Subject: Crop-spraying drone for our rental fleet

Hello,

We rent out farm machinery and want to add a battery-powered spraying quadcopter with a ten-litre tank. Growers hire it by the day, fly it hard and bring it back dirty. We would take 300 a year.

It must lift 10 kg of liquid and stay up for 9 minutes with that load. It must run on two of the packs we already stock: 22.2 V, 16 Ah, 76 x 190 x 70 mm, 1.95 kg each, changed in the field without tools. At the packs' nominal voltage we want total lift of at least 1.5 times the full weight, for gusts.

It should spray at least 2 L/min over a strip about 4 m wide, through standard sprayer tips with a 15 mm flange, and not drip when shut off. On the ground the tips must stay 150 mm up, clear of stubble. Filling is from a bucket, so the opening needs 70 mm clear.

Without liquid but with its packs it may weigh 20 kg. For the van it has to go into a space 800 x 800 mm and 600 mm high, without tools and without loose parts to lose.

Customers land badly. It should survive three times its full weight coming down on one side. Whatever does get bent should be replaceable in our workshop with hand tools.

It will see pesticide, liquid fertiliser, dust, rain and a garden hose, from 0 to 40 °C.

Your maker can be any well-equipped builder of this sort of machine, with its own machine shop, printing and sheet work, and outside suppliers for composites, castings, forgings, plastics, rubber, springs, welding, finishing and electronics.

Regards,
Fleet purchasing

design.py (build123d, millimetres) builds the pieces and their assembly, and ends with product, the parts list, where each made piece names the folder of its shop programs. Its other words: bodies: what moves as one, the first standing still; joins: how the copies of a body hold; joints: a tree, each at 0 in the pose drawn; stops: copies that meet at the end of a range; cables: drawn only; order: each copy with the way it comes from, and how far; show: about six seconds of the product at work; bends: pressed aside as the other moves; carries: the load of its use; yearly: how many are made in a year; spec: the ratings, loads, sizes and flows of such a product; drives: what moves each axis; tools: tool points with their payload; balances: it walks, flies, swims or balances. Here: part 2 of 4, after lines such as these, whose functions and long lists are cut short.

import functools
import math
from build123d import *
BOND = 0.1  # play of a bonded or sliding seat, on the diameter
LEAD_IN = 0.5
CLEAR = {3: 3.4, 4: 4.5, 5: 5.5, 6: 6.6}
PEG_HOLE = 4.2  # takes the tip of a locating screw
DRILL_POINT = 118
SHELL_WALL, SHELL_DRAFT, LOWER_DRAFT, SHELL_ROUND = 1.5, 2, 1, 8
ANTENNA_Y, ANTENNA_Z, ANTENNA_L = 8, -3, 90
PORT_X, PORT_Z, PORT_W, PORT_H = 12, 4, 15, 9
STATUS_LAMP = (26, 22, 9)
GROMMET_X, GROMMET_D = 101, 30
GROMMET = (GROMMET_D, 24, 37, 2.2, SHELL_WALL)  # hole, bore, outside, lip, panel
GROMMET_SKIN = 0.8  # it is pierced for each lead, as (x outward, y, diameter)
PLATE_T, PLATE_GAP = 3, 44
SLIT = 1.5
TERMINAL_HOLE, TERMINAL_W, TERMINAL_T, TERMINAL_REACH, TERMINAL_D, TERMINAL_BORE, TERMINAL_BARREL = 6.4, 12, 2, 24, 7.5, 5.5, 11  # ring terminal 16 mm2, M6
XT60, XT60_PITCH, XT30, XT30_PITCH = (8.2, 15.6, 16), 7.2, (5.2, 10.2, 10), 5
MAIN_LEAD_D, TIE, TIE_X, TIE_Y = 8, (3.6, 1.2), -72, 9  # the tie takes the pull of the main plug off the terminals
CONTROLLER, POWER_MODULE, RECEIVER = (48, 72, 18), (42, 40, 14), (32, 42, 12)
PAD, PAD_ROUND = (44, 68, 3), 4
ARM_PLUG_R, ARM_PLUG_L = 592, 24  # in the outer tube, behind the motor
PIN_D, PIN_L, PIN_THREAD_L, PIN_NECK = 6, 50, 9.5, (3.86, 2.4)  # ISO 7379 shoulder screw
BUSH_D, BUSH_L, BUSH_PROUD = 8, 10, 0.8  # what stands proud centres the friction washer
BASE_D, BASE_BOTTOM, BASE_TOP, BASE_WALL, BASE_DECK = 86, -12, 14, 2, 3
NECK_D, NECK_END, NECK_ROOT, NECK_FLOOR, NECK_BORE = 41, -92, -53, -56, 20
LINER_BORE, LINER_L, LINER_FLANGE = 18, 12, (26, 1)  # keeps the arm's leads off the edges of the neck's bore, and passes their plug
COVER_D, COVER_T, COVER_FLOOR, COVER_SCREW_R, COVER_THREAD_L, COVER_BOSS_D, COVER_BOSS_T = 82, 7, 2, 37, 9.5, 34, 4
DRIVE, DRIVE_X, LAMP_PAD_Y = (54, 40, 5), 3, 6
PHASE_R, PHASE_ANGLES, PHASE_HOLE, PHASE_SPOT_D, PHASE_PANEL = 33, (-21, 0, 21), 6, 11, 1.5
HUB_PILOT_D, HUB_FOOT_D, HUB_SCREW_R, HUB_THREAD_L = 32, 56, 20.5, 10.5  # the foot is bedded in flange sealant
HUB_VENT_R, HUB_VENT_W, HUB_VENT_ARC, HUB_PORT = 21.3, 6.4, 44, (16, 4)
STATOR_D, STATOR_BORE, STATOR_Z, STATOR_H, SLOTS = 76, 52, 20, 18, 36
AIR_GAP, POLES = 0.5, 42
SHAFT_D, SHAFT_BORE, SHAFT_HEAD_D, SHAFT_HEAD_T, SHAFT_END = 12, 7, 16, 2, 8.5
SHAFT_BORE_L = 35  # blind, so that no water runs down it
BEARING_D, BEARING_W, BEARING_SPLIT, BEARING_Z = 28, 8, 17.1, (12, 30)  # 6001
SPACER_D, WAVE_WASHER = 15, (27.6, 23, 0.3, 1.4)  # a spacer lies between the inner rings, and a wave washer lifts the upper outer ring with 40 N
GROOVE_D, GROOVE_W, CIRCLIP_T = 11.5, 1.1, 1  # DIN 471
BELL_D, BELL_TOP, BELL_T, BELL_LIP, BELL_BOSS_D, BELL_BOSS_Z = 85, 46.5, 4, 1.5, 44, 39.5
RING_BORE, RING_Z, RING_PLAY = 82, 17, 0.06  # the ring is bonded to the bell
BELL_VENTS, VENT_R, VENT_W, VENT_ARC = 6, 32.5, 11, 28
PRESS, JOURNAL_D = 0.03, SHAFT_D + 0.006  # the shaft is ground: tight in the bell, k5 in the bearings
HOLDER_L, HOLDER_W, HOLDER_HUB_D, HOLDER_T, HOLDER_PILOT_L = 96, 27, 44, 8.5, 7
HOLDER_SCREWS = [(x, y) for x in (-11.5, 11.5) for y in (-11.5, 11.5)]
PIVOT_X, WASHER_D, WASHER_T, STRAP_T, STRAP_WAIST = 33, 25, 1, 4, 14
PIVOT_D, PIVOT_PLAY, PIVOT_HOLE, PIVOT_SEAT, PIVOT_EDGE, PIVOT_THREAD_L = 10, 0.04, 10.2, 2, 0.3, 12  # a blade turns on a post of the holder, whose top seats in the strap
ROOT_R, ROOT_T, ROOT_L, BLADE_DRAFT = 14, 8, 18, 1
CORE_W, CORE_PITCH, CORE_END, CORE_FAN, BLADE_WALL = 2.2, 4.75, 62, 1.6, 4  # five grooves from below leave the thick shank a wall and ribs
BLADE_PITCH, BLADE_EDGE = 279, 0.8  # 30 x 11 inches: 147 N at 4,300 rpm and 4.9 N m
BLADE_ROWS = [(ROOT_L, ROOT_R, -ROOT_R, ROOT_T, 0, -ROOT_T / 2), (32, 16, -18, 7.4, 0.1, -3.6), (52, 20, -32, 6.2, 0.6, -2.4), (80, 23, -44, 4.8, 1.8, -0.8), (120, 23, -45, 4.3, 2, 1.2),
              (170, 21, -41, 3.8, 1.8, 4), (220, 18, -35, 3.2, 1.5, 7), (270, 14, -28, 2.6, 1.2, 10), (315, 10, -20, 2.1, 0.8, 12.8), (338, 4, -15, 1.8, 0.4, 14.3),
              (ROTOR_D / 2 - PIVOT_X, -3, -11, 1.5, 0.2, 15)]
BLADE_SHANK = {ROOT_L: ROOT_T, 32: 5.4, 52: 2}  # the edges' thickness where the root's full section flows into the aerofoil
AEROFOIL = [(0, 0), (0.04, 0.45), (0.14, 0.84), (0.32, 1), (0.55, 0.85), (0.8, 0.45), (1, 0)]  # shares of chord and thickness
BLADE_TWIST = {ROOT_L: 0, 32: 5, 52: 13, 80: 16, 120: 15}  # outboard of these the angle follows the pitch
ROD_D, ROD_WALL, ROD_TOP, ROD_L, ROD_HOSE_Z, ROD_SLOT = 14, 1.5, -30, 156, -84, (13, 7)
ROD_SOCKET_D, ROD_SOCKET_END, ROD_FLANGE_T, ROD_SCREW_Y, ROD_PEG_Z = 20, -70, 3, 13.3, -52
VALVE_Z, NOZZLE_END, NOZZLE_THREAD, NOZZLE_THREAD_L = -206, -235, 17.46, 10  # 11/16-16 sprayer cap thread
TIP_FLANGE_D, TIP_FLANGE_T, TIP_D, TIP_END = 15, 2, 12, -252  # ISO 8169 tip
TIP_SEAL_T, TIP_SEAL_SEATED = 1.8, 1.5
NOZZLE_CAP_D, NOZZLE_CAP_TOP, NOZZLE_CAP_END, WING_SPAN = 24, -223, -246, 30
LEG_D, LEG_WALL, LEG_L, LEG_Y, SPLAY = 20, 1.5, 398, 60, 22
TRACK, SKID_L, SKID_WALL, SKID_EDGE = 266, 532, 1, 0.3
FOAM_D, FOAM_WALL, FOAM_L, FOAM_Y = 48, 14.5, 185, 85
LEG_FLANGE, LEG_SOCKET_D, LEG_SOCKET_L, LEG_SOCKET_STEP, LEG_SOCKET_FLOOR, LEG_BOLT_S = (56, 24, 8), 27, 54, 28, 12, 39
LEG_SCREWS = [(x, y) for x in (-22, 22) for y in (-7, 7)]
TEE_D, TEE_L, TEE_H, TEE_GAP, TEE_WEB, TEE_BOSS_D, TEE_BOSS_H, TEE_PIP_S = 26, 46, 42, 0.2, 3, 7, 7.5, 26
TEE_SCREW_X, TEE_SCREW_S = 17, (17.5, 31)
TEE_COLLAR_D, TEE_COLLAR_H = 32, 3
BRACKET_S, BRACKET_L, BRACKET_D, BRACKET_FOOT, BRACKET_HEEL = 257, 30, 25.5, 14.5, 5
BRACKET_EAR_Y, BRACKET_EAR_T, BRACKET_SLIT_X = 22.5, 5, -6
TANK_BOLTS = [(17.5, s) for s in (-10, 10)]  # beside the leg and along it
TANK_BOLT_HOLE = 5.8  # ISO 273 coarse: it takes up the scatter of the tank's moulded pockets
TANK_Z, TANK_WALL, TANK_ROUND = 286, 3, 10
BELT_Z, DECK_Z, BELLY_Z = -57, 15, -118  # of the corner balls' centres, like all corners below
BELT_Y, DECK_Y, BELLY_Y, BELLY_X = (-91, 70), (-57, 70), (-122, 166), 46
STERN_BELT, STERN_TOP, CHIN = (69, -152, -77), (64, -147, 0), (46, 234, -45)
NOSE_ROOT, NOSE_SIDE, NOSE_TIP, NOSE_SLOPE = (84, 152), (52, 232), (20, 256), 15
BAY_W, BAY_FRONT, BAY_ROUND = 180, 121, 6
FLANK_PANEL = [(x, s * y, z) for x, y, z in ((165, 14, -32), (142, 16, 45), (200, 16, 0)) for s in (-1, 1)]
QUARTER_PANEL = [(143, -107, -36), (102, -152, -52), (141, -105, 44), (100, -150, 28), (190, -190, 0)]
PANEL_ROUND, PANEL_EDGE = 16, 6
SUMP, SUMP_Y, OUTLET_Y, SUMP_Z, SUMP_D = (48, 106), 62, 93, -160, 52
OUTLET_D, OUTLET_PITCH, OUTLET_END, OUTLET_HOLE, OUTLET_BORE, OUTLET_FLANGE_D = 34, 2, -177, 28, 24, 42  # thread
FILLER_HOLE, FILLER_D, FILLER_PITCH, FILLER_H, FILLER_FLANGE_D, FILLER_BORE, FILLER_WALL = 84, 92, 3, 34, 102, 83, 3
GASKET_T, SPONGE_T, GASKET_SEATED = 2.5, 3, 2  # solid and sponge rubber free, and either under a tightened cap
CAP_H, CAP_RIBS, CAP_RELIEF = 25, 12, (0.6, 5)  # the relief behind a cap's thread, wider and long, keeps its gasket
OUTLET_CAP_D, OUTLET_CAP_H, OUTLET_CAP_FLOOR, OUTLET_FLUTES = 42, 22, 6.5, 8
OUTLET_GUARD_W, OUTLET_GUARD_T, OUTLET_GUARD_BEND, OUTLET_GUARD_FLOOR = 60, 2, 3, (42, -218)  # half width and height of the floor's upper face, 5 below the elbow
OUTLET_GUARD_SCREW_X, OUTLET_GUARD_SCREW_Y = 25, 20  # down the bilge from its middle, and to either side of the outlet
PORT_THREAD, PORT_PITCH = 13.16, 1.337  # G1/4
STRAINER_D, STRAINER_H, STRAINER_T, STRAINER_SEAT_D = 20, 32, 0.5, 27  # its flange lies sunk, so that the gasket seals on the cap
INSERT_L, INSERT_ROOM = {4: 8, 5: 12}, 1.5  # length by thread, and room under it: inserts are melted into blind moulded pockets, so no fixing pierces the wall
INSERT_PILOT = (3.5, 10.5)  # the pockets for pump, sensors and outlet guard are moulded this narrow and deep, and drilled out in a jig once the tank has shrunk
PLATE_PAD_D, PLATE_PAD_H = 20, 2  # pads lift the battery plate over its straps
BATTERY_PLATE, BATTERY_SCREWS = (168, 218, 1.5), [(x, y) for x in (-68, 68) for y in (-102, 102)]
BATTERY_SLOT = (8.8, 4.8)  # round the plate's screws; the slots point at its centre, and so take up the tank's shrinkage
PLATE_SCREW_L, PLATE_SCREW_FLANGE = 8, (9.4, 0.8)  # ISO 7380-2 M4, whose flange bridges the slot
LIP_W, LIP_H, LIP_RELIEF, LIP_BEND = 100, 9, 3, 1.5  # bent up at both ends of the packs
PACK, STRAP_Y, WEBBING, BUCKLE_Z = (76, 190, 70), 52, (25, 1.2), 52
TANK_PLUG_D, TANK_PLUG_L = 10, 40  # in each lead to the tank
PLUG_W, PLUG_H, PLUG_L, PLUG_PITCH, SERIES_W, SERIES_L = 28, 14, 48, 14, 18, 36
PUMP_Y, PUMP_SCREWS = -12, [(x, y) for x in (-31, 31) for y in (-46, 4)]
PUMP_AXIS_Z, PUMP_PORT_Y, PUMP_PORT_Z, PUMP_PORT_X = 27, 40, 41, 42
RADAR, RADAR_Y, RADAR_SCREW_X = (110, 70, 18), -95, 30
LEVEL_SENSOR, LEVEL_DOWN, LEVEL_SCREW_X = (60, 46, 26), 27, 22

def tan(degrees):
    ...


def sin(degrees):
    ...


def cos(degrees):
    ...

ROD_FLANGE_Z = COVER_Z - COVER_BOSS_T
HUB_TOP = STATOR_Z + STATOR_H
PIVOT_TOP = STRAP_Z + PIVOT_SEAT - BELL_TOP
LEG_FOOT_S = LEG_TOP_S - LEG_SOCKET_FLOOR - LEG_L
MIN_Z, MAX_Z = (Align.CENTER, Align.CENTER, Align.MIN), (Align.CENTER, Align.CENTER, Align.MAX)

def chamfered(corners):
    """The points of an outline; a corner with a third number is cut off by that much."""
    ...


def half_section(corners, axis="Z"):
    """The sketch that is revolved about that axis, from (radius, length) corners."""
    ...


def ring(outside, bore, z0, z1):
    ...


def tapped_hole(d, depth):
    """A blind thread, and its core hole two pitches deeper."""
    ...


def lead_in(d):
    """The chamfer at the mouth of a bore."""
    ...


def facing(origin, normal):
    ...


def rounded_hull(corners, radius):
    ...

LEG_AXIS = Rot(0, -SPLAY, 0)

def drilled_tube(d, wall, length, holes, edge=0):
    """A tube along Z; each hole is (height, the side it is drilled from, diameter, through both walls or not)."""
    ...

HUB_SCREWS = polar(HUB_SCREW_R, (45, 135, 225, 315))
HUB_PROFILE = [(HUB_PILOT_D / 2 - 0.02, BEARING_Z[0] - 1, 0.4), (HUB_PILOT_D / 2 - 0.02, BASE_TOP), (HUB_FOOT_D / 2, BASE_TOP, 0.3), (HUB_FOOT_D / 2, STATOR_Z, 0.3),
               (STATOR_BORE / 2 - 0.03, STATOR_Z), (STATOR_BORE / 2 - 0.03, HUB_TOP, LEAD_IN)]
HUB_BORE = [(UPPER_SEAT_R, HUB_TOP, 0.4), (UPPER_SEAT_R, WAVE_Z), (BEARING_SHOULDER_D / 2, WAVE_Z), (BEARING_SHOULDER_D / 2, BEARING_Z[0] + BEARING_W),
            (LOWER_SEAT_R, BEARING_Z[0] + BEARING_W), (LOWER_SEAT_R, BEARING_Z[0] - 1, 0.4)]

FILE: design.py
def make_stator_hub():
    with BuildPart() as hub:
        revolve(half_section(HUB_PROFILE + HUB_BORE), Axis.Z)
        with Locations(*[(x, y, BASE_TOP) for x, y in HUB_SCREWS]):
            tapped_hole(4, HUB_THREAD_L)
        with BuildSketch(Plane.XY.offset(HUB_TOP)):  # cooling slots between the screws
            with PolarLocations(0, len(HUB_SCREWS)):
                SlotArc(Edge.make_circle(HUB_VENT_R, start_angle=-HUB_VENT_ARC / 2, end_angle=HUB_VENT_ARC / 2), HUB_VENT_W)
        extrude(amount=BASE_TOP - HUB_TOP, mode=Mode.SUBTRACT)
        with BuildSketch(Plane.XY.offset(BASE_TOP)):  # ports through the foot let air into the slots and water out
            with PolarLocations(HUB_VENT_R - 1, len(HUB_SCREWS)):
                Rectangle(HUB_FOOT_D / 2, HUB_PORT[0], align=(Align.MIN, Align.CENTER))
        extrude(amount=HUB_PORT[1], mode=Mode.SUBTRACT)
    return hub.part


SPACER_SECTION = [(*corner, 0.3) for corner in ring(SPACER_D, SHAFT_D + BOND, BEARING_Z[0] + BEARING_W, BEARING_Z[1])]


def make_bearing_spacer():
    with BuildPart() as spacer:
        revolve(half_section(SPACER_SECTION), Axis.Z)
    return spacer.part


BELL_PROFILE = [(BEARING_SPLIT / 2 - 0.3, HUB_TOP), (BEARING_SPLIT / 2 - 0.3, BELL_BOSS_Z), (BELL_BOSS_D / 2, BELL_BOSS_Z, LEAD_IN), (BELL_BOSS_D / 2, BELL_TOP - BELL_T),
                ((RING_BORE - RING_PLAY) / 2, BELL_TOP - BELL_T, 0.4), ((RING_BORE - RING_PLAY) / 2, BELL_TOP - BELL_LIP), (BELL_D / 2, BELL_TOP - BELL_LIP), (BELL_D / 2, BELL_TOP, 0.8)]
BELL_BORE = [(SHAFT_D / 2, BELL_TOP, 0.5), (SHAFT_D / 2, HUB_TOP, 0.3)]


def make_bell():
    with BuildPart() as bell:
        revolve(half_section(BELL_PROFILE + BELL_BORE), Axis.Z)
        with BuildSketch(Plane.XY.offset(BELL_TOP)):  # cooling windows
            with PolarLocations(0, BELL_VENTS):
                SlotArc(Edge.make_circle(VENT_R, start_angle=-VENT_ARC / 2, end_angle=VENT_ARC / 2), VENT_W)
        extrude(amount=-BELL_T, mode=Mode.SUBTRACT)
        with Locations(*HOLDER_SCREWS):
            Hole(2)
    return bell.part


RING_PROFILE = [(BELL_D / 2, RING_Z, 0.3), (BELL_D / 2, BELL_TOP - BELL_LIP, 0.3)]
RING_INSIDE = [(RING_BORE / 2, BELL_TOP - BELL_LIP, 0.4), (RING_BORE / 2, RING_Z, 0.4)]


def make_rotor_ring():
    with BuildPart() as yoke:
        revolve(half_section(RING_PROFILE + RING_INSIDE), Axis.Z)
    return yoke.part


GROOVE_Z = BEARING_Z[0] - GROOVE_W
SHAFT_PROFILE = [(0, SHAFT_END), (JOURNAL_D / 2, SHAFT_END, LEAD_IN), (JOURNAL_D / 2, GROOVE_Z), (GROOVE_D / 2, GROOVE_Z), (GROOVE_D / 2, BEARING_Z[0]), (JOURNAL_D / 2, BEARING_Z[0]),
                 (JOURNAL_D / 2, HUB_TOP), ((SHAFT_D + PRESS) / 2, HUB_TOP + 0.5), ((SHAFT_D + PRESS) / 2, BELL_TOP), (SHAFT_HEAD_D / 2 - 0.02, BELL_TOP),
                 (SHAFT_HEAD_D / 2 - 0.02, BELL_TOP + SHAFT_HEAD_T, 0.4), (0, BELL_TOP + SHAFT_HEAD_T)]


def make_motor_shaft():
    with BuildPart() as shaft:
        revolve(half_section(SHAFT_PROFILE), Axis.Z)
        with Locations((0, 0, SHAFT_END)):
            Hole(SHAFT_BORE / 2, SHAFT_BORE_L)
    return shaft.part


@functools.cache
def make_stator_core():
    with BuildPart() as core:
        with BuildSketch(Plane.XY.offset(STATOR_Z)):
            Circle(STATOR_D / 2)
            yoke, shoe, tooth = STATOR_BORE / 2 + 3.5, STATOR_D / 2 - 1.3, 1.1
            flank = [(yoke, yoke * tan(180 / SLOTS) - tooth), (shoe, shoe * tan(180 / SLOTS) - tooth), (shoe + 0.4, 0.7), (STATOR_D / 2 + 1, 0.7)]
            with PolarLocations(0, SLOTS, 180 / SLOTS):
                Polygon(*[(r, -y) for r, y in flank], *flank[::-1], align=None, mode=Mode.SUBTRACT)
            Circle(STATOR_BORE / 2, mode=Mode.SUBTRACT)
        extrude(amount=STATOR_H)
    return core.part


def make_stator_winding():
    with BuildPart() as winding:
        with BuildSketch(*[Rot(0, 0, 360 * k / SLOTS) * Location(Plane.YZ.offset(STATOR_BORE / 2 + 4)) * Pos(0, STATOR_Z + STATOR_H / 2) for k in range(SLOTS)]):
            Rectangle(4.8, STATOR_H + 5)
            Rectangle(2.3, STATOR_H, mode=Mode.SUBTRACT)
        extrude(amount=6.2)
        revolve(half_section(ring(2 * PHASE_R + 4, 2 * PHASE_R - 4, STATOR_Z - 3.5, STATOR_Z - 2)), Axis.Z)  # phase rails
    return winding.part


def make_magnet_ring():
    with BuildPart() as magnets:
        with BuildSketch(Plane.XY.offset(STATOR_Z)):
            Circle((RING_BORE - BOND) / 2)
            Circle(STATOR_D / 2 + AIR_GAP, mode=Mode.SUBTRACT)
            with PolarLocations(STATOR_D / 2 + AIR_GAP, POLES):
                Rectangle(4, 0.9, mode=Mode.SUBTRACT)
        extrude(amount=STATOR_H)
    return magnets.part


def make_motor_drive():
    with BuildPart() as drive:
        with BuildSketch():
            RectangleRounded(*DRIVE[:2], 4)
        extrude(amount=DRIVE[2])
        with Locations((12, 0, DRIVE[2])):  # six switches
            with GridLocations(12, 12, 2, 3):
                Box(9, 9, 2.4, align=MIN_Z)
        with Locations((-11, -13.5, DRIVE[2] + 4.5), (-11, 13.5, DRIVE[2] + 4.5)):  # bulk capacitors
            Cylinder(5, 24, rotation=(0, 90, 0))
        with Locations((-8, 0, DRIVE[2])):  # controller
            Box(9, 9, 1.4, align=MIN_Z)
    return drive.part


# ---- Rotor
def make_blade_holder():
    with BuildPart() as holder:
        with BuildSketch() as plan:
            SlotOverall(HOLDER_L, HOLDER_W)
            Circle(HOLDER_HUB_D / 2)
            fillet([v for v in plan.vertices() if abs(v.X) < HOLDER_HUB_D / 2], 8)
        extrude(amount=HOLDER_T)
        with Locations(facing((0, 0, 0), (0, 0, -1))):
            Hole(SHAFT_HEAD_D / 2, HOLDER_PILOT_L)
            lead_in(SHAFT_HEAD_D)
        with Locations(*HOLDER_SCREWS):
            Hole(CLEAR[4] / 2)
        with Locations((-PIVOT_X, 0, PIVOT_TOP), (PIVOT_X, 0, PIVOT_TOP)):
            Cylinder((PIVOT_D - PIVOT_PLAY) / 2, PIVOT_TOP - HOLDER_T, align=MAX_Z)
            chamfer(holder.edges().group_by(Axis.Z)[-1], PIVOT_EDGE)
            tapped_hole(5, PIVOT_THREAD_L)
    return holder.part


def make_blade_strap():
    with BuildPart() as strap:
        with BuildSketch() as plan:
            with GridLocations(2 * PIVOT_X, 0, 2, 1):
                Circle(HOLDER_W / 2 + 1)
            Rectangle(2 * PIVOT_X, STRAP_WAIST)
            fillet([v for v in plan.vertices() if abs(v.Y) > 1], 12)
            with GridLocations(2 * PIVOT_X, 0, 2, 1):
                Circle(CLEAR[5] / 2, mode=Mode.SUBTRACT)
        extrude(amount=STRAP_T)
        with GridLocations(2 * PIVOT_X, 0, 2, 1):  # seats for the posts
            Hole(PIVOT_D / 2, PIVOT_SEAT)
    return strap.part


def blade_rise(x):
    """How steeply the chord rises toward the leading edge, that far from the pivot."""
    return tan(BLADE_TWIST[x]) if x in BLADE_TWIST else BLADE_PITCH / (2 * math.pi * (x + PIVOT_X))


def blade_section(x, nose, tail, thick, arch, z):
    """(y, z) along the chord, of the upper face and of the under face."""
    edge = BLADE_SHANK.get(x, BLADE_EDGE)

    def face(inset, lift, bulge):
        chord = [(nose - inset + (tail - nose + 2 * inset) * share, high) for share, high in AEROFOIL]
        return [(y, z + y * blade_rise(x) + lift + bulge * high) for y, high in chord]

    return face(edge * tan(BLADE_DRAFT), edge, arch + thick - edge), face(0, 0, arch)


@functools.cache
def make_blade_ccw():
    """Cambered aerofoil that grows out of its ribbed root without a step; the leading edge is toward +Y."""
    with BuildPart() as blade:
        with BuildSketch(Plane.XY.offset(-ROOT_T / 2)):
            Circle(ROOT_R)
            Rectangle(2 * ROOT_L, 2 * ROOT_R, align=(Align.MIN, Align.CENTER))
        extrude(amount=ROOT_T, taper=BLADE_DRAFT)
        split(bisect_by=Plane.YZ.offset(ROOT_L), keep=Keep.BOTTOM)
        for row in BLADE_ROWS:
            upper, under = blade_section(*row)
            with BuildSketch(Plane.YZ.offset(row[0])):
                with BuildLine():
                    Spline(*upper)
                    Line(upper[-1], under[-1])
                    Spline(*under[::-1])
                    Line(under[0], upper[0])
                make_face()
        loft()
        with BuildPart(mode=Mode.SUBTRACT):  # the outer two grooves join round the pivot
            with BuildSketch(Plane.XY.offset(-ROOT_T)):
                SlotArc(Edge.make_circle(2 * CORE_PITCH, start_angle=90, end_angle=270), CORE_W)
                for k in range(-2, 3):
                    start, end = Vector(0 if abs(k) == 2 else PIVOT_D, k * CORE_PITCH), Vector(CORE_END, k * CORE_PITCH * CORE_FAN)
                    SlotCenterPoint((start + end) / 2, end, CORE_W)
            extrude(amount=1.5 * ROOT_T, taper=BLADE_DRAFT)
            add(Pos(0, 0, -BLADE_WALL) * blade.part, mode=Mode.INTERSECT)
        Hole(PIVOT_HOLE / 2)
    return blade.part


def make_blade_cw():
    with BuildPart() as blade:
        mirror(make_blade_ccw(), Plane.XZ)
    return blade.part


# ---- Nozzle rod
ROD_SOCKET_PROFILE = [(ROD_SOCKET_D / 2, ROD_SOCKET_END, LEAD_IN), (ROD_SOCKET_D / 2, ROD_FLANGE_Z - ROD_FLANGE_T), (COVER_BOSS_D / 2, ROD_FLANGE_Z - ROD_FLANGE_T, 0.3),
                      (COVER_BOSS_D / 2, ROD_FLANGE_Z, 0.3)]
ROD_SOCKET_BORE = [(5, ROD_FLANGE_Z), (5, ROD_TOP), ((ROD_D + BOND) / 2, ROD_TOP), ((ROD_D + BOND) / 2, ROD_SOCKET_END, LEAD_IN)]
ROD_HOLES = [(ROD_PEG_Z - ROD_TOP + ROD_L, (-1, 0, 0), PEG_HOLE, False)]
HOSE_ENTRY, ROD_FOOT = facing((-ROD_D / 2, 0, ROD_HOSE_Z), (-1, 0, 1)), Pos(0, 0, ROD_TOP - ROD_L)
ROD_SLOT_Z = ROD_HOSE_Z - ROD_WALL / 2 - ROD_TOP + ROD_L


def make_rod_socket():
    with BuildPart() as socket:
        revolve(half_section(ROD_SOCKET_PROFILE + ROD_SOCKET_BORE), Axis.Z)
        with Locations((0, -ROD_SCREW_Y, ROD_FLANGE_Z), (0, ROD_SCREW_Y, ROD_FLANGE_Z)):
            Hole(CLEAR[3] / 2, ROD_FLANGE_T)
        with Locations(facing((-ROD_SOCKET_D / 2, 0, ROD_PEG_Z), (-1, 0, 0))):
            Hole(2, 6)
    return socket.part


def make_drop_rod():
    with BuildPart() as rod:
        add(drilled_tube(ROD_D, ROD_WALL, ROD_L, ROD_HOLES))
        with BuildSketch(Plane.YZ):  # the hose enters aslant, by a narrow slot that keeps the rod strong
            with Locations((0, ROD_SLOT_Z)):
                SlotOverall(*ROD_SLOT, rotation=90)
        extrude(amount=-ROD_D, mode=Mode.SUBTRACT)
    return rod.part


def make_nozzle_body():
    """Bought body: clamp collar, hose barb, and an anti-drip diaphragm under the side cap."""
    rod_end = ROD_TOP - ROD_L
    with BuildPart() as body:
        revolve(half_section([(0, NOZZLE_END), (NOZZLE_THREAD / 2, NOZZLE_END, 0.8), (NOZZLE_THREAD / 2, NOZZLE_END + NOZZLE_THREAD_L), (8, NOZZLE_END + NOZZLE_THREAD_L),
                              (8, rod_end - 5), (10, rod_end - 5), (10, rod_end - 2), (9, rod_end - 2), (9, rod_end + 14, LEAD_IN), (ROD_D / 2, rod_end + 14, LEAD_IN), (ROD_D / 2, rod_end),
                              (2.2, rod_end), (2.2, rod_end + 8), (2.7, rod_end + 8), (2, rod_end + 12), (0, rod_end + 12)]), Axis.Z)
        with Locations((0, 0, VALVE_Z)):
            add(revolve(half_section([(0, 9), (10, 9, 2), (10, -9), (14.5, -9, 1), (14.5, -26, 2), (8, -26), (8, -36, 2), (0, -36)], "X"), Axis.X, mode=Mode.PRIVATE))
        with BuildSketch(Plane.YZ.offset(-11).shift_origin((-11, 0, VALVE_Z))):  # grip ribs
            with PolarLocations(14.5, 8, 22.5):
                Rectangle(2.4, 2.5)
        extrude(amount=-12)
        with Locations((11.5, 0, rod_end + 9)):  # clamp ear with its screw
            Box(7, 7, 8)
            Cylinder(2.6, 12, rotation=(90, 0, 0))
        Hole(1.5)
    return body.part


TIP_SEAT = NOZZLE_END - TIP_SEAL_SEATED - TIP_FLANGE_T


def make_nozzle_cap():
    with BuildPart() as cap:
        outside, step = NOZZLE_CAP_D / 2, TIP_SEAT - 2
        revolve(half_section([(NOZZLE_THREAD / 2, NOZZLE_CAP_TOP, LEAD_IN), (NOZZLE_THREAD / 2, NOZZLE_END + 1), (TIP_FLANGE_D / 2 + 0.9, NOZZLE_END), (TIP_FLANGE_D / 2 + 0.3, TIP_SEAT),
                              (TIP_D / 2 + 0.3, TIP_SEAT), (TIP_D / 2 + 0.15, NOZZLE_CAP_END), (TIP_D / 2 + 2.4, NOZZLE_CAP_END, LEAD_IN), (TIP_D / 2 + 2.8, step - 1),
                              (outside - 1, step + 1), (outside, NOZZLE_CAP_TOP)]), Axis.Z)
        with BuildSketch(Plane.XY.offset(NOZZLE_CAP_TOP)):  # wings
            with GridLocations(WING_SPAN - 5, 0, 2, 1):
                Rectangle(5, 3)
        extrude(amount=-12, taper=1.5)
    return cap.part


def make_spray_tip():
    with BuildPart() as tip:
        top = TIP_SEAT + TIP_FLANGE_T
        revolve(half_section([(3, top), (TIP_FLANGE_D / 2, top), (TIP_FLANGE_D / 2, TIP_SEAT), (TIP_D / 2, TIP_SEAT), (TIP_D / 2, TIP_END + 4), (3, TIP_END), (0.5, TIP_END),
                              (0.5, TIP_END + 2), (3, TIP_END + 5)]), Axis.Z)
        with Locations((0, 0, TIP_END)):  # the vee that flattens the jet
            Box(1.6, TIP_D, 1.6, rotation=(0, 45, 0), mode=Mode.SUBTRACT)
    return tip.part


# ---- Landing gear
LEG_HOLES = [(LEG_L + LEG_SOCKET_FLOOR - LEG_BOLT_S, (0, 1, 0), PEG_HOLE, True), (TEE_PIP_S - LEG_FOOT_S, (1, 0, 0), PEG_HOLE, True)]
SKID_HOLES = [(SKID_L / 2 + y, (1, 0, 0), PEG_HOLE, True) for y in (-LEG_Y, LEG_Y)]


def make_leg_socket():
    """The origin lies where the leg's axis meets the underside of the bottom plate."""
    with BuildPart() as socket:
        with Locations(LEG_AXIS):
            Box(LEG_SOCKET_D + 1, LEG_FLANGE[1], 2 * LEG_SOCKET_STEP)
        split(bisect_by=Plane.XY, keep=Keep.BOTTOM)
        Box(*LEG_FLANGE, align=MAX_Z)
        fillet([e for e in socket.edges().filter_by(Axis.Y) if e.is_interior], 3.2)
        with BuildSketch(LEG_AXIS * Pos(0, 0, -LEG_SOCKET_L)):
            Circle(LEG_SOCKET_D / 2)
            Rectangle(LEG_SOCKET_D + 1, LEG_FLANGE[1], mode=Mode.INTERSECT)
        extrude(amount=LEG_SOCKET_L - LEG_SOCKET_STEP)
        with Locations(LEG_AXIS * facing((0, 0, -LEG_SOCKET_L), (0, 0, -1))):
            Hole((LEG_D + BOND) / 2, LEG_SOCKET_L - LEG_SOCKET_FLOOR)
            lead_in(LEG_D + BOND)
        with Locations(LEG_AXIS * facing((0, 0, -LEG_BOLT_S), (0, 1, 0))):
            Hole(PEG_HOLE / 2)
        with Locations(*LEG_SCREWS):
            Hole(2, LEG_FLANGE[2] + 3)
    return socket.part


def make_leg():
    return drilled_tube(LEG_D, LEG_WALL, LEG_L, LEG_HOLES)


def make_skid():
    return drilled_tube(LEG_D, SKID_WALL, SKID_L, SKID_HOLES, SKID_EDGE)


def make_foam_sleeve():
    return drilled_tube(FOAM_D, FOAM_WALL, FOAM_L, [])


def make_tee_half():
    """Two of these clamp a leg to a skid, and come tight as the gap between them shuts: X along the skid, Y up the leg."""
    with BuildPart() as half:
        Cylinder(TEE_D / 2, TEE_L + 2, rotation=(0, 90, 0))
        Cylinder(TEE_D / 2 - 0.2, TEE_H + 1, rotation=(-90, 0, 0), align=MIN_Z)
        flare = TEE_H - TEE_COLLAR_H
        add(Rot(-90, 0, 0) * revolve(half_section([(0, flare - TEE_COLLAR_D / 2), (TEE_COLLAR_D / 2, flare), (TEE_COLLAR_D / 2, TEE_H + 1), (0, TEE_H + 1)]), Axis.Z, mode=Mode.PRIVATE))  # collar
        with BuildSketch(Plane.XY.offset(TEE_GAP / 2)):  # web for the screws
            with Locations((0, TEE_H / 2)):
                RectangleRounded(2 * TEE_SCREW_X + TEE_BOSS_D + 2, TEE_H - 1, 4.5)
        extrude(amount=TEE_WEB)
        with BuildSketch(Plane.XY.offset(TEE_GAP / 2)):
            with Locations(*[(-TEE_SCREW_X, s) for s in TEE_SCREW_S]):
                Circle(TEE_BOSS_D / 2)
        extrude(amount=TEE_BOSS_H, taper=1)
        with BuildSketch(Plane.XY.offset(TEE_GAP / 2)):  # drafted ends
            with Locations((0, TEE_H)):
                Rectangle(TEE_L, 2 * TEE_H, align=(Align.CENTER, Align.MAX))
        extrude(amount=TEE_D, taper=1, mode=Mode.INTERSECT)
        Cylinder(LEG_D / 2, 2 * TEE_L, rotation=(0, 90, 0), mode=Mode.SUBTRACT)
        with Locations((0, 5, 0)):
            Cylinder(LEG_D / 2, TEE_H, rotation=(-90, 0, 0), align=MIN_Z, mode=Mode.SUBTRACT)
        with Locations((0, 0, LEG_D / 2 - 1.5), (0, TEE_PIP_S, LEG_D / 2 - 1.5)):  # pips that enter holes in both tubes
            Cylinder(PEG_HOLE / 2 - 0.15, 2.5, align=MIN_Z)
        for s in TEE_SCREW_S:
            with Locations((TEE_SCREW_X, s, 0)):
                Hole(1.6)
            with Locations((-TEE_SCREW_X, s, 0)):
                Hole(1.15)
    return half.part


BRACKET_SEAT = BRACKET_SLIT_X + SLIT / 2 + BRACKET_EAR_T


def bracket_section():
    with BuildSketch() as section:
        Circle(BRACKET_D / 2)
        with Locations((-BRACKET_FOOT, -BRACKET_HEEL)):  # foot and ears
            RectangleRounded(BRACKET_FOOT + BRACKET_SEAT, BRACKET_HEEL + BRACKET_EAR_Y, 0.8, align=(Align.MIN, Align.MIN))
        Circle((LEG_D + BOND) / 2, mode=Mode.SUBTRACT)
    return section.sketch


def make_tank_bracket():
    """Slit clamp round an undrilled leg; two bolts draw it shut on their way into the tank."""
    with BuildPart() as bracket:
        extrude(bracket_section(), BRACKET_L / 2, both=True)
        with Locations(*[facing((0, y, s), (1, 0, 0)) for y, s in TANK_BOLTS]):
            Hole(TANK_BOLT_HOLE / 2)
        with Locations((BRACKET_SLIT_X, 0, 0)):
            Box(SLIT, BRACKET_EAR_Y, BRACKET_L, align=(Align.CENTER, Align.MIN, Align.CENTER), mode=Mode.SUBTRACT)
    return bracket.part


# ---- Tank
LEGS = [Rot(0, 0, a) * Pos(TRACK, y, FOAM_D / 2) * LEG_AXIS for a in (0, 180) for y in (-LEG_Y, LEG_Y)]  # rear right, front right, front left, rear left
BRACKETS = [leg * Pos(0, 0, BRACKET_S) * Rot(180 * (k % 2), 0, 0) for k, leg in enumerate(LEGS)]  # the ears of a pair face each other
TANK = Pos(0, 0, TANK_Z)


def flank_x(z):
    """The tank's sides run parallel with the legs."""
    return TRACK - (TANK_Z + z - FOAM_D / 2) * tan(SPLAY) - (BRACKET_FOOT + TANK_ROUND) / cos(SPLAY)


def tank_face(a, b, x_dir):
    """The middle of the flat between two corners, with Z outward."""
    middle = (Vector(a) + Vector(b)) / 2
    normal = (Vector(b) - Vector(a)).cross(Vector(x_dir)).normalized()
    normal *= math.copysign(1, normal.dot(middle - Vector(0, 0, BELT_Z)))
    return Location(Plane(middle + normal * TANK_ROUND, x_dir=x_dir, z_dir=normal))


def nose_z(y):
    return DECK_Z - (y - NOSE_ROOT[1]) * tan(NOSE_SLOPE)


TANK_CORNERS = [STERN_BELT, STERN_TOP, CHIN, *[(x, y, nose_z(y)) for x, y in (NOSE_ROOT, NOSE_SIDE, NOSE_TIP)], *[(flank_x(BELT_Z), y, BELT_Z) for y in BELT_Y],
                *[(flank_x(DECK_Z), y, DECK_Z) for y in DECK_Y], *[(BELLY_X, y, BELLY_Z) for y in BELLY_Y]]
FILLER_FACE = tank_face((0, NOSE_ROOT[1], DECK_Z), (0, NOSE_TIP[1], nose_z(NOSE_TIP[1])), (1, 0, 0))
STERN_FACE = tank_face((0, *STERN_BELT[1:]), (0, *STERN_TOP[1:]), (1, 0, 0))
TRANSOM_FACE = tank_face((0, *STERN_BELT[1:]), (0, BELLY_Y[0], BELLY_Z), (1, 0, 0))
LEVEL_FACE = tank_face((0, *CHIN[1:]), (0, BELLY_Y[1], BELLY_Z), (1, 0, 0)) * Pos(0, LEVEL_DOWN)
RADAR_FACE = Pos(0, RADAR_Y, BELLY_Z - TANK_ROUND) * Rot(180, 0, 0)
BILGE_FACES = [tank_face((s * BELLY_X, PUMP_Y, BELLY_Z), (s * flank_x(BELT_Z), PUMP_Y, BELT_Z), (0, 1, 0)) * Rot(0, 0, -90) for s in (1, -1)]
PUMP_FACE = BILGE_FACES[0] * Rot(0, 0, 180)
BATTERY_BOSSES = [Pos(x, y, PLATE_PAD_H) for x, y in BATTERY_SCREWS]
PUMP_BOSSES = [PUMP_FACE * Pos(x, y) for x, y in PUMP_SCREWS]
SENSOR_BOSSES = [face * Pos(s * x, 0) for face, x in ((RADAR_FACE, RADAR_SCREW_X), (LEVEL_FACE, LEVEL_SCREW_X)) for s in (-1, 1)]
SPARE_BOSSES = [*[BILGE_FACES[1] * Pos(x, y) for x, y in ((-45, 2), (-45, 48), (45, -28), (45, 62))], *[STERN_FACE * Pos(x, y) for x in (-38, 38) for y in (-28, 17)],
                 *[TRANSOM_FACE * Pos(x, y) for x in (-38, 38) for y in (-19, 19)]]  # for a second pump and other sensors
OUTLET_GUARD_BOSSES = [face * Pos(s * OUTLET_GUARD_SCREW_X, OUTLET_Y - PUMP_Y + y) for s, face in zip((1, -1), BILGE_FACES) for y in (-OUTLET_GUARD_SCREW_Y, OUTLET_GUARD_SCREW_Y)]
DRILLED_BOSSES = PUMP_BOSSES + SENSOR_BOSSES + OUTLET_GUARD_BOSSES
SMALL_BOSSES = BATTERY_BOSSES + DRILLED_BOSSES + SPARE_BOSSES
LARGE_BOSSES = [TANK.inverse() * bracket * facing((-BRACKET_FOOT, y, s), (1, 0, 0)) for bracket in BRACKETS for y, s in TANK_BOLTS]


def insert_pocket(d):
    """Diameter and depth of the pocket for an insert with that thread."""
    return d + 1, INSERT_L[d] + INSERT_ROOM


@functools.cache
def tank_form(inset):
    """The tank as a solid, as it is moulded, inset from its outside."""
    grown = 0.75 * inset  # the bay's walls lean
    with BuildPart() as bay:
        with BuildSketch(Plane.XY.offset(-inset)):
            with Locations((0, BAY_FRONT + grown - 8)):
                RectangleRounded(BAY_W + 2 * grown, 400, 16 + grown, align=(Align.CENTER, Align.MAX))
        with BuildSketch(Plane.XY.offset(40 - inset)):
            with Locations((0, BAY_FRONT + grown + 8)):
                RectangleRounded(BAY_W + 2 * grown + 16, 424, 24 + grown, align=(Align.CENTER, Align.MAX))
        loft(ruled=True)
        fillet(bay.edges().group_by(Axis.Z)[0], 4 + inset)
    with BuildPart() as form:
        add(rounded_hull([(s * x, y, z) for x, y, z in TANK_CORNERS for s in (-1, 1)], TANK_ROUND - inset))
        add(bay.part, mode=Mode.SUBTRACT)
        fillet(form.edges(Select.NEW), BAY_ROUND - inset)
        add([rounded_hull([(s * x, y, z) for x, y, z in panel], PANEL_ROUND + inset) for panel in (FLANK_PANEL, QUARTER_PANEL) for s in (-1, 1)], mode=Mode.SUBTRACT)
        fillet(form.edges(Select.NEW), PANEL_EDGE - inset)
        with BuildSketch(Plane.XY.offset(BELLY_Z - TANK_ROUND + 4 + inset)):  # sump
            with Locations((0, SUMP_Y)):
                Ellipse(SUMP[0] - inset / 2, SUMP[1] - inset / 2)
        with BuildSketch(Plane.XY.offset(SUMP_Z + inset)):
            with Locations((0, OUTLET_Y)):
                Circle((SUMP_D - inset) / 2)
        loft(ruled=True)
        with Locations(*[place * Pos(0, 0, -inset) for place in BATTERY_BOSSES]):
            Cone(PLATE_PAD_D / 2 + PLATE_PAD_H - inset / 3, PLATE_PAD_D / 2 - inset / 3, PLATE_PAD_H, align=MAX_Z)
        for (outside, length), places in ((insert_pocket(4), BATTERY_BOSSES + SPARE_BOSSES), (INSERT_PILOT, DRILLED_BOSSES), (insert_pocket(5), LARGE_BOSSES)):  # the wall closes over each pocket
            cup = revolve(half_section([(0, 1), (outside / 2 + inset, 1), (outside / 2 + inset, -length - inset, LEAD_IN + 0.45 * inset), (0, -length - inset)]), Axis.Z, mode=Mode.PRIVATE)
            add([place * cup for place in places], mode=Mode.SUBTRACT)
    return form.part


DRILLED_POCKET = (insert_pocket(4)[0], INSERT_L[4] + 0.5)  # the pilot runs on below it, and takes the melt


def make_tank():
    with BuildPart() as tank:
        add(tank_form(0))
        add(tank_form(TANK_WALL), mode=Mode.SUBTRACT)
        with Locations(FILLER_FACE):
            Hole(FILLER_HOLE / 2, 2 * TANK_WALL)
        with Locations((0, OUTLET_Y, SUMP_Z)):
            Hole(OUTLET_HOLE / 2, 2 * TANK_WALL)
        radius, depth = DRILLED_POCKET[0] / 2, DRILLED_POCKET[1]
        with Locations(*DRILLED_BOSSES):
            Hole(radius, depth)
            with Locations((0, 0, -depth)):  # the drill's point
                Cone(0, radius, radius / tan(DRILL_POINT / 2), align=MAX_Z, mode=Mode.SUBTRACT)
    return tank.part


NECK_PILOT_R = (FILLER_HOLE - 2 * BOND) / 2

FILLER_SECTION = [(NECK_PILOT_R - 2.5, -TANK_WALL), (NECK_PILOT_R, -TANK_WALL, LEAD_IN), (NECK_PILOT_R, 0), (FILLER_FLANGE_D / 2, 0), (FILLER_FLANGE_D / 2, FILLER_WALL, LEAD_IN),
                  (FILLER_D / 2, FILLER_WALL), (FILLER_D / 2, FILLER_H, 1.5), (FILLER_BORE / 2, FILLER_H, LEAD_IN), (FILLER_BORE / 2, 2 * FILLER_WALL), (NECK_PILOT_R - 2.5, FILLER_WALL)]
FILLER_THREAD_END = 10


def make_filler_neck():
    """Spin-welded into the tank's nose."""
    with BuildPart() as neck:
        revolve(half_section(FILLER_SECTION), Axis.Z)
    return neck.part


SPIGOT_NECK, SPIGOT_RELIEF_D = (SUMP_Z - 3, SUMP_Z - 6), OUTLET_D - 1.5 * OUTLET_PITCH
SPIGOT_SECTION = [(OUTLET_BORE / 2, OUTLET_END), (OUTLET_D / 2, OUTLET_END, 1.2), (OUTLET_D / 2, SPIGOT_NECK[1]), (SPIGOT_RELIEF_D / 2, SPIGOT_NECK[1]), (SPIGOT_RELIEF_D / 2, SPIGOT_NECK[0]),
                  (OUTLET_FLANGE_D / 2, SPIGOT_NECK[0], LEAD_IN), (OUTLET_FLANGE_D / 2, SUMP_Z), (OUTLET_HOLE / 2 - BOND, SUMP_Z), (OUTLET_HOLE / 2 - BOND, SUMP_Z + TANK_WALL, LEAD_IN),
                  (OUTLET_BORE / 2, SUMP_Z + TANK_WALL)]


def make_outlet_spigot():
    """Spin-welded into the floor of the sump."""
    with BuildPart() as spigot:
        revolve(half_section(SPIGOT_SECTION), Axis.Z)
    return spigot.part


def cap_bore(d, mouth, floor):
    """A thread from the mouth, and the relief between it and the floor."""
    relief, step = (d + CAP_RELIEF[0]) / 2, floor + math.copysign(CAP_RELIEF[1], mouth - floor)
    return [(relief, floor), (relief, step), (d / 2, step), (d / 2, mouth, LEAD_IN)]


CAP_TOP = FILLER_H + GASKET_SEATED + FILLER_WALL
CAP_RIM, CAP_ROOF, VENT_D, CAP_LAND_R = CAP_TOP - CAP_H, CAP_TOP - FILLER_WALL, 5, 38  # the gasket lies on a raised land
CAP_CROWN = [(VENT_D / 2, CAP_TOP), (VENT_D / 2, CAP_ROOF + 0.6), (CAP_LAND_R - 1, CAP_ROOF + 0.6), (CAP_LAND_R, CAP_ROOF)]


def make_filler_cap():
    with BuildPart() as cap:
        revolve(half_section([*cap_bore(FILLER_D, CAP_RIM, CAP_ROOF), (FILLER_D / 2 + 3.2, CAP_RIM), (FILLER_D / 2 + 2.8, CAP_TOP, 1.5), *CAP_CROWN]), Axis.Z)
        with BuildSketch(Plane.XY.offset(CAP_RIM)):  # grip ribs
            with PolarLocations(FILLER_D / 2 + 3.4, CAP_RIBS):
                Rectangle(4, 3)
        extrude(amount=CAP_H - 3, taper=1.5)
    return cap.part


OUTLET_CAP_Z = OUTLET_END - GASKET_SEATED - OUTLET_CAP_FLOOR
STRAINER_Z = OUTLET_CAP_FLOOR - STRAINER_T
OUTLET_CAP_OUTSIDE = [(OUTLET_CAP_D / 2, OUTLET_CAP_H, LEAD_IN), (OUTLET_CAP_D / 2, 0, 1)]


def make_outlet_cap():
    """The origin is the seat of the elbow."""
    with BuildPart() as cap:
        revolve(half_section([*cap_bore(OUTLET_D, OUTLET_CAP_H, OUTLET_CAP_FLOOR), *OUTLET_CAP_OUTSIDE, (PORT_THREAD / 2, 0), (PORT_THREAD / 2, STRAINER_Z),
                              (STRAINER_SEAT_D / 2, STRAINER_Z), (STRAINER_SEAT_D / 2, OUTLET_CAP_FLOOR)]), Axis.Z)
        with PolarLocations(OUTLET_CAP_D / 2 + 4.5, OUTLET_FLUTES):  # grip flutes
            Hole(5.5)
    return cap.part


def flat_ring(outside, bore, thick):
    with BuildPart() as washer:
        revolve(half_section(ring(outside, bore, 0, thick)), Axis.Z)
    return washer.part


FILLER_GASKET, OUTLET_GASKET = (FILLER_D + CAP_RELIEF[0] + 0.2, FILLER_BORE - 3, SPONGE_T), (OUTLET_D + CAP_RELIEF[0], OUTLET_BORE, GASKET_T)
DRIP_RING = (FILLER_FLANGE_D + 1, FILLER_D - 2, 4)


def make_filler_gasket():
    """Closed-cell sponge, which a hand squeezes by a third."""
    return flat_ring(*FILLER_GASKET)


def make_outlet_gasket():
    return flat_ring(*OUTLET_GASKET)


def make_drip_ring():
    return flat_ring(*DRIP_RING)


def battery_plate_plan(reach):
    """The flat of the plate, with the tabs of its lips ending that far from the centre."""
    with BuildSketch() as plan:
        RectangleRounded(*BATTERY_PLATE[:2], 12)
        with GridLocations(0, BATTERY_PLATE[1], 1, 2):
            Rectangle(LIP_W + 2 * LIP_RELIEF, BATTERY_PLATE[1] - PACK[1] + 2 * LIP_RELIEF, mode=Mode.SUBTRACT)
        Rectangle(LIP_W, 2 * reach)
        with GridLocations(2 * PACK[0] + 3.5, 2 * STRAP_Y, 2, 2):  # for the straps
            SlotOverall(WEBBING[0] + 6, 4, rotation=90, mode=Mode.SUBTRACT)
        for side in (-1, 1):  # herringbone of cooling slots
            with Locations(*[(side * 34, 18 * k) for k in range(-4, 5)]):
                SlotOverall(52, 9, rotation=side * 25, mode=Mode.SUBTRACT)
        for x, y in BATTERY_SCREWS:
            with Locations((x, y)):
                SlotOverall(*BATTERY_SLOT, rotation=math.degrees(math.atan2(y, x)), mode=Mode.SUBTRACT)
    return plan.sketch


def make_battery_plate():
    thick, inside = BATTERY_PLATE[2], PACK[1] + 2 * LIP_BEND
    with BuildPart() as plate:
        extrude(battery_plate_plan(PACK[1] / 2), thick)
        with BuildSketch(Plane.YZ):  # lips
            RectangleRounded(inside + 2 * thick, 4 * LIP_H, LIP_BEND + thick, align=(Align.CENTER, Align.MIN))
            with Locations((0, thick)):
                RectangleRounded(inside, 4 * LIP_H, LIP_BEND, align=(Align.CENTER, Align.MIN), mode=Mode.SUBTRACT)
                Rectangle(BATTERY_PLATE[1], 2 * LIP_H, mode=Mode.INTERSECT)
            Rectangle(PACK[1], 2 * thick, mode=Mode.SUBTRACT)
        extrude(amount=LIP_W / 2, both=True)
    return plate.part


def make_outlet_guard():
    """Strap that is bent round the outlet's elbow, and screwed to both bilges of the tank."""
    ends = [(BILGE_FACES[0] * Pos(OUTLET_GUARD_SCREW_X + x, 0)).position for x in (-8, 12)]
    half = [*[(end.X, end.Z) for end in ends], OUTLET_GUARD_FLOOR]
    face = [Vector(x, z) for x, z in half + [(-x, z) for x, z in half[::-1]]]
    normals = [Vector(a.Y - b.Y, b.X - a.X).normalized() for a, b in zip(face, face[1:])]
    back = [p + (u + v) * (OUTLET_GUARD_T / (1 + u.dot(v))) for p, u, v in zip(face, normals[:1] + normals, normals + normals[-1:])]
    inside, outside = [face[2], face[3], back[1], back[4]], [face[1], face[4], back[2], back[3]]
    with BuildPart() as guard:
        with BuildSketch(Plane.XZ.offset(-OUTLET_Y)) as section:
            Polygon(*face, *back[::-1], align=None)
            for radius, bends in ((OUTLET_GUARD_BEND, inside), (OUTLET_GUARD_BEND + OUTLET_GUARD_T, outside)):
                fillet([v for v in section.vertices() if any(math.dist((v.X, v.Y), (b.X, b.Y)) < 0.01 for b in bends)], radius)
        extrude(amount=OUTLET_GUARD_W / 2, both=True)
        with Locations(*OUTLET_GUARD_BOSSES):
            Hole(CLEAR[4] / 2)
    return guard.part


def make_controller_pad():
    with BuildPart() as pad:
        with BuildSketch():
            RectangleRounded(*PAD[:2], PAD_ROUND)
        extrude(amount=PAD[2])
    return pad.part


# ---- Bought parts
def screw(d, length, head, key):
    with BuildPart() as part:
        revolve(half_section([(0, -length), (d / 2, -length, 0.12 * d), (d / 2, 0), *head]), Axis.Z)
        with BuildSketch(Plane.XY.offset(head[-1][1])):
            RegularPolygon(key / 2, 6, major_radius=False)
        extrude(amount=-0.55 * head[-1][1], mode=Mode.SUBTRACT)
    return part.part


@functools.cache
def make_cap_screw(d, length):
    across, key = {3: (5.5, 2.5), 4: (7, 3), 5: (8.5, 4)}[d]
    return screw(d, length, [(across / 2, 0), (across / 2, d, 0.1 * d), (0, d)], key)


@functools.cache
def make_button_screw(d, length):
    across, key = {3: (5.7, 2), 4: (7.6, 2.5), 5: (9.5, 3), 6: (10.5, 4)}[d]
    return screw(d, length, [(across / 2, 0), (across / 2, 0.08 * d), (0.42 * across, 0.28 * d), (0.21 * across, 0.55 * d), (0, 0.55 * d)], key)


def make_plate_screw():
    """Button head with a flange."""
    rim, thick = PLATE_SCREW_FLANGE[0] / 2, PLATE_SCREW_FLANGE[1]
    return screw(4, PLATE_SCREW_L, [(rim, 0), (rim, thick, 0.3), (3.6, thick), (2.8, 1.7), (1.6, 2.2), (0, 2.2)], 2.5)


def make_tapping_screw():
    return screw(2.9, 9.5, [(2.8, 0), (2.8, 1.4), (1.8, 2.4), (0, 2.4)], 1.6)


def make_shoulder_screw(length):
    with BuildPart() as pin:
        add(screw(5, length + PIN_THREAD_L, [(5, 0), (5, 4.5, 0.5), (0, 4.5)], 3))
        Cylinder(PIN_D / 2 - 0.015, length, align=MAX_Z)
        revolve(half_section(ring(PIN_D, PIN_NECK[0], -length - PIN_NECK[1], -length)), Axis.Z, mode=Mode.SUBTRACT)
    return pin.part


@functools.cache
def make_set_screw(d, length):
    with BuildPart() as part:
        revolve(half_section([(0, -length), (d / 2, -length, 0.12 * d), (d / 2, 0), (0, 0)]), Axis.Z)
        with BuildSketch():
            RegularPolygon(d / 4, 6, major_radius=False)
        extrude(amount=-0.4 * length, mode=Mode.SUBTRACT)
    return part.part


@functools.cache
def make_nut(d, thin=False):
    flats, high, collar = {3: (5.5, 2.4, 4), 4: (7, 3.2, 5), 5: (8, 4.7, 6.2), 6: (10, 5.2, 7)}[d]
    with BuildPart() as nut:
        with BuildSketch():
            RegularPolygon(flats / 2, 6, major_radius=False)
        extrude(amount=d / 2 if thin else high)
        if not thin:
            Cylinder(0.46 * flats, collar, align=MIN_Z)
        Hole(d / 2)
    return nut.part


def make_circlip():
    with BuildPart() as clip:
        with BuildSketch():
            with Locations((0, 0.4)):
                Circle(GROOVE_D / 2 + 1.5)
            with Locations((-3.3, -6.3), (3.3, -6.3)):  # lugs for the pliers
                Circle(2)
                Circle(0.7, mode=Mode.SUBTRACT)
            Circle(GROOVE_D / 2, mode=Mode.SUBTRACT)
            Rectangle(3.3, GROOVE_D, align=(Align.CENTER, Align.MAX), mode=Mode.SUBTRACT)
        extrude(amount=CIRCLIP_T)
    return clip.part


def make_bearing_ring(outer):
    """The row of balls is drawn as a bead on the inner ring."""
    split_d = BEARING_SPLIT + BOND * outer
    with BuildPart() as race:
        revolve(half_section(ring(*((BEARING_D, split_d) if outer else (split_d, SHAFT_D)), 0, BEARING_W)), Axis.Z)
        with Locations((0, 0, BEARING_W / 2)):
            Torus(BEARING_SPLIT / 2, 1 + BOND / 2 * outer, mode=Mode.SUBTRACT if outer else Mode.ADD)
    return race.part


def make_bush():
    """Rolled from steel strip, and PTFE-lined."""
    with BuildPart() as bush:
        Cylinder(BUSH_D / 2, BUSH_L, align=MIN_Z)
        chamfer(bush.edges().filter_by(GeomType.CIRCLE), 0.6, 0.6 * tan(20), reference=bush.faces().filter_by(GeomType.CYLINDER)[0])
        Hole(PIN_D / 2)
        chamfer([e for e in bush.edges().filter_by(GeomType.CIRCLE) if abs(e.radius - PIN_D / 2) < 0.01], 0.2)
        with Locations((0, -BUSH_D / 2, 0)):  # the joint
            Box(0.1 + 0.008 * BUSH_D, BUSH_D, 3 * BUSH_L, mode=Mode.SUBTRACT)
    return bush.part


def make_wave_washer():
    """Three waves, at their working height."""
    outside, bore, thick, high = WAVE_WASHER
    wave = (high - thick) / 2
    rims = [Edge.make_spline([(d / 2 * cos(a), d / 2 * sin(a), wave + wave * cos(3 * a)) for a in range(0, 360, 10)], periodic=True) for d in (bore, outside)]
    with BuildPart() as washer:
        extrude(Face.make_surface_from_curves(*rims), thick, dir=(0, 0, 1))
    return washer.part


def make_disc_spring(outside, bore, thick, high):
    """As it is unloaded."""
    with BuildPart() as disc:
        revolve(half_section([(outside / 2, 0), (outside / 2, thick), (bore / 2, high), (bore / 2, high - thick)]), Axis.Z)
    return disc.part


def make_neck_liner():
    """The origin lies under its flange."""
    with BuildPart() as liner:
        (flange, thick), body = LINER_FLANGE, (NECK_BORE - BOND) / 2
        revolve(half_section([(LINER_BORE / 2, -thick, LEAD_IN), (flange / 2, -thick), (flange / 2, 0), (body, 0), (body, LINER_L - thick), (LINER_BORE / 2, LINER_L - thick)], "X"), Axis.X)
    return liner.part


def make_insert(d):
    """Knurled heat-set insert."""
    with BuildPart() as insert:
        revolve(half_section(ring(d + 1, d, -INSERT_L[d], 0)), Axis.Z)
    return insert.part


def make_grommet(hole, bore, outside, lip, panel):
    """The panel's outer face lies on z = 0."""
    with BuildPart() as grommet:
        with Locations((0, 0, lip / 2), (0, 0, -panel - lip / 2)):
            Cylinder(outside / 2, lip)
        fillet(grommet.edges(), 0.4 * lip)
        Cylinder(hole / 2, panel, align=MAX_Z)
        Hole(bore / 2)
        fillet([e for e in grommet.edges().filter_by(GeomType.CIRCLE) if abs(e.radius - bore / 2) < 0.01], 0.2 * lip)
    return grommet.part


def make_blind_grommet(leads):
    with BuildPart() as grommet:
        add(make_grommet(*GROMMET))
        with BuildSketch(Plane.XY.offset(GROMMET[3])):
            Circle(GROMMET_D / 2)
            for x, y, d in leads:
                with Locations((x, y)):
                    Circle(d / 2, mode=Mode.SUBTRACT)
        extrude(amount=-GROMMET_SKIN)
    return grommet.part


def make_lead_tie():
    """Runs through the bottom plate and round both battery leads; the origin lies on the plate's top."""
    width, thick = TIE
    with BuildPart() as tie:
        with BuildSketch(Plane.YZ):
            for grow, mode in ((thick, Mode.ADD), (0, Mode.SUBTRACT)):
                y, bottom = TIE_Y - thick / 2 + grow, -PLATE_T - MAIN_LEAD_D - grow
                Polygon(*chamfered([(-y, bottom, 1.5 + grow / 2), (y, bottom, 1.5 + grow / 2), (y, grow), (-y, grow)]), align=None, mode=mode)
        extrude(amount=width / 2, both=True)
        Box(width + 2.5, 6, 4.5, align=MIN_Z)  # ratchet head
    return tie.part


def module(size, sockets=(), holes=()):
    """A cased unit on z = 0; sockets are (place on a side, outward direction, width)."""
    with BuildPart() as case:
        with BuildSketch():
            RectangleRounded(*size[:2], min(size[:2]) / 8)
        extrude(amount=size[2])
        chamfer(case.edges().group_by(Axis.Z)[-1], 1.5)
        for place, way, width in sockets:
            with Locations(Location(Plane(place, x_dir=(0, 0, 1), z_dir=way))):
                Box(5.5, width, 6, mode=Mode.SUBTRACT)
        for x, y in holes:
            with Locations((x, y, size[2])):
                CounterBoreHole(CLEAR[4] / 2, 4.25, size[2] - 4)
    return case.part


def make_controller():
    x, y, z = (v / 2 for v in CONTROLLER)
    return module(CONTROLLER, [((s * x, 0, z), (s, 0, 0), 60) for s in (-1, 1)] + [((0, s * y, z), (0, s, 0), 34) for s in (-1, 1)])


def make_gnss():
    with BuildPart() as puck:
        revolve(half_section([(0, 0), (28, 0), (28, 9), (24, 14), (0, 15)]), Axis.Z)
    return puck.part


def make_antenna():
    with BuildPart() as antenna:
        revolve(half_section([(0, -8), (3, -8, LEAD_IN), (3, 0), (5, 0), (5, 10), (3.6, 13), (2.6, ANTENNA_L, 1), (0, ANTENNA_L)]), Axis.Z)
    return antenna.part


def make_status_lamp():
    with BuildPart() as lamp:
        with Locations((0, PORT_H / 2)):
            Box(*STATUS_LAMP, align=(Align.CENTER, Align.MAX, Align.MAX))
        with BuildSketch():
            RectangleRounded(PORT_W - 1, PORT_H - 1, 2.5)
        extrude(amount=SHELL_WALL)
        with BuildSketch(Plane.XY.offset(SHELL_WALL)):  # USB port
            SlotOverall(9, 3.2)
        extrude(amount=-6, mode=Mode.SUBTRACT)
    return lamp.part


def keyed(size, play=0.0):
    """The outline of an XT connector, with two corners cut off as its key."""
    with BuildSketch() as outline:
        Rectangle(size[0] - play, size[1] - play)
        chamfer(outline.vertices().group_by(Axis.Y)[0], (size[0] - play) / 3.5)
    return outline.sketch


def make_socket(size):
    with BuildPart() as socket:
        extrude(keyed(size), size[2])
        extrude(Pos(0, 0, size[2] / 2) * keyed(size, 1.6), size[2], mode=Mode.SUBTRACT)
    return socket.part


def make_plug(size):
    with BuildPart() as plug:
        extrude(keyed(size), 9)
        extrude(keyed(size, 1.56), -size[2] / 2)
    return plug.part


def make_inline_plug(width, length):
    """A mated pair of battery connectors, lying along Y."""
    with BuildPart() as plug:
        with BuildSketch(Plane.XZ):
            SlotOverall(width, PLUG_H)
        extrude(amount=length / 2, both=True)
        with BuildSketch(*[Plane.XZ.offset(y) for y in (-9, -5, 3, 7)]):  # grip ribs
            SlotOverall(width + 1.5, PLUG_H + 1.5)
        extrude(amount=2)
    return plug.part


def make_arm_plug():
    """A mated pair, along Z."""
    with BuildPart() as plug:
        extrude(keyed(XT60), ARM_PLUG_L)
    return plug.part


def make_tank_plug():
    """A mated pair with its screwed coupling ring, along Z."""
    with BuildPart() as plug:
        end, body = TANK_PLUG_L / 2, TANK_PLUG_D / 2 - 1
        half = [(0, end), (body - 1, end), (body, end - 8), (body, 5), (TANK_PLUG_D / 2, 5)]
        revolve(half_section(half + [(r, -z) for r, z in half[::-1]]), Axis.Z)
    return plug.part


def make_ring_terminal():
    """The palm lies on z = 0, and the lead leaves along X."""
    with BuildPart() as terminal:
        with BuildSketch():
            Circle(TERMINAL_W / 2)
            Rectangle(TERMINAL_W / 2, TERMINAL_W, align=(Align.MIN, Align.CENTER))
            Circle(TERMINAL_HOLE / 2, mode=Mode.SUBTRACT)
        extrude(amount=TERMINAL_T)
        for x, wide, high in ((TERMINAL_W / 2, TERMINAL_W, TERMINAL_T), (TERMINAL_REACH - TERMINAL_BARREL, TERMINAL_D, TERMINAL_D), (TERMINAL_REACH, TERMINAL_D, TERMINAL_D)):
            with BuildSketch(Plane.YZ.offset(x)):
                RectangleRounded(wide, high, 0.45 * high, align=(Align.CENTER, Align.MIN))
        loft(ruled=True)
        with Locations(facing((TERMINAL_REACH, 0, TERMINAL_D / 2), (1, 0, 0))):
            Hole(TERMINAL_BORE / 2, TERMINAL_BARREL)
    return terminal.part


def make_pack():
    with BuildPart() as pack:
        Box(*PACK, align=MIN_Z)
        fillet(pack.edges(), 4)
    return pack.part


def make_pack_strap():
    inside = (2 * PACK[0] + 1, PACK[2] + BATTERY_PLATE[2])
    with BuildPart() as strap:
        with BuildSketch(Plane.XZ):
            for grow, mode in ((WEBBING[1], Mode.ADD), (0, Mode.SUBTRACT)):
                x, top = inside[0] / 2 + grow, inside[1] + grow
                Polygon(*chamfered([(-x, -grow), (x, -grow), (x, top, 2.3 + grow / 2), (-x, top, 2.3 + grow / 2)]), align=None, mode=mode)
        extrude(amount=WEBBING[0] / 2, both=True)
        with Locations(facing((inside[0] / 2 + WEBBING[1], 0, BUCKLE_Z), (1, 0, 0))):  # the buckle lies at the open right side
            Box(14, WEBBING[0] + 6, 3, align=MIN_Z)
    return strap.part


PUMP_ROTOR = [(0, -60), (3, -60), (3, -46), (12, -46), (12, -6), (3, -6), (3, 48), (0, 48)]
PUMP_SHAFT = Pos(0, 0, PUMP_AXIS_Z) * Rot(-90, 0, 0)
PUMP_IN, PUMP_OUT = (facing((s * PUMP_PORT_X, PUMP_PORT_Y, PUMP_PORT_Z), (s, 0, 0)) for s in (-1, 1))
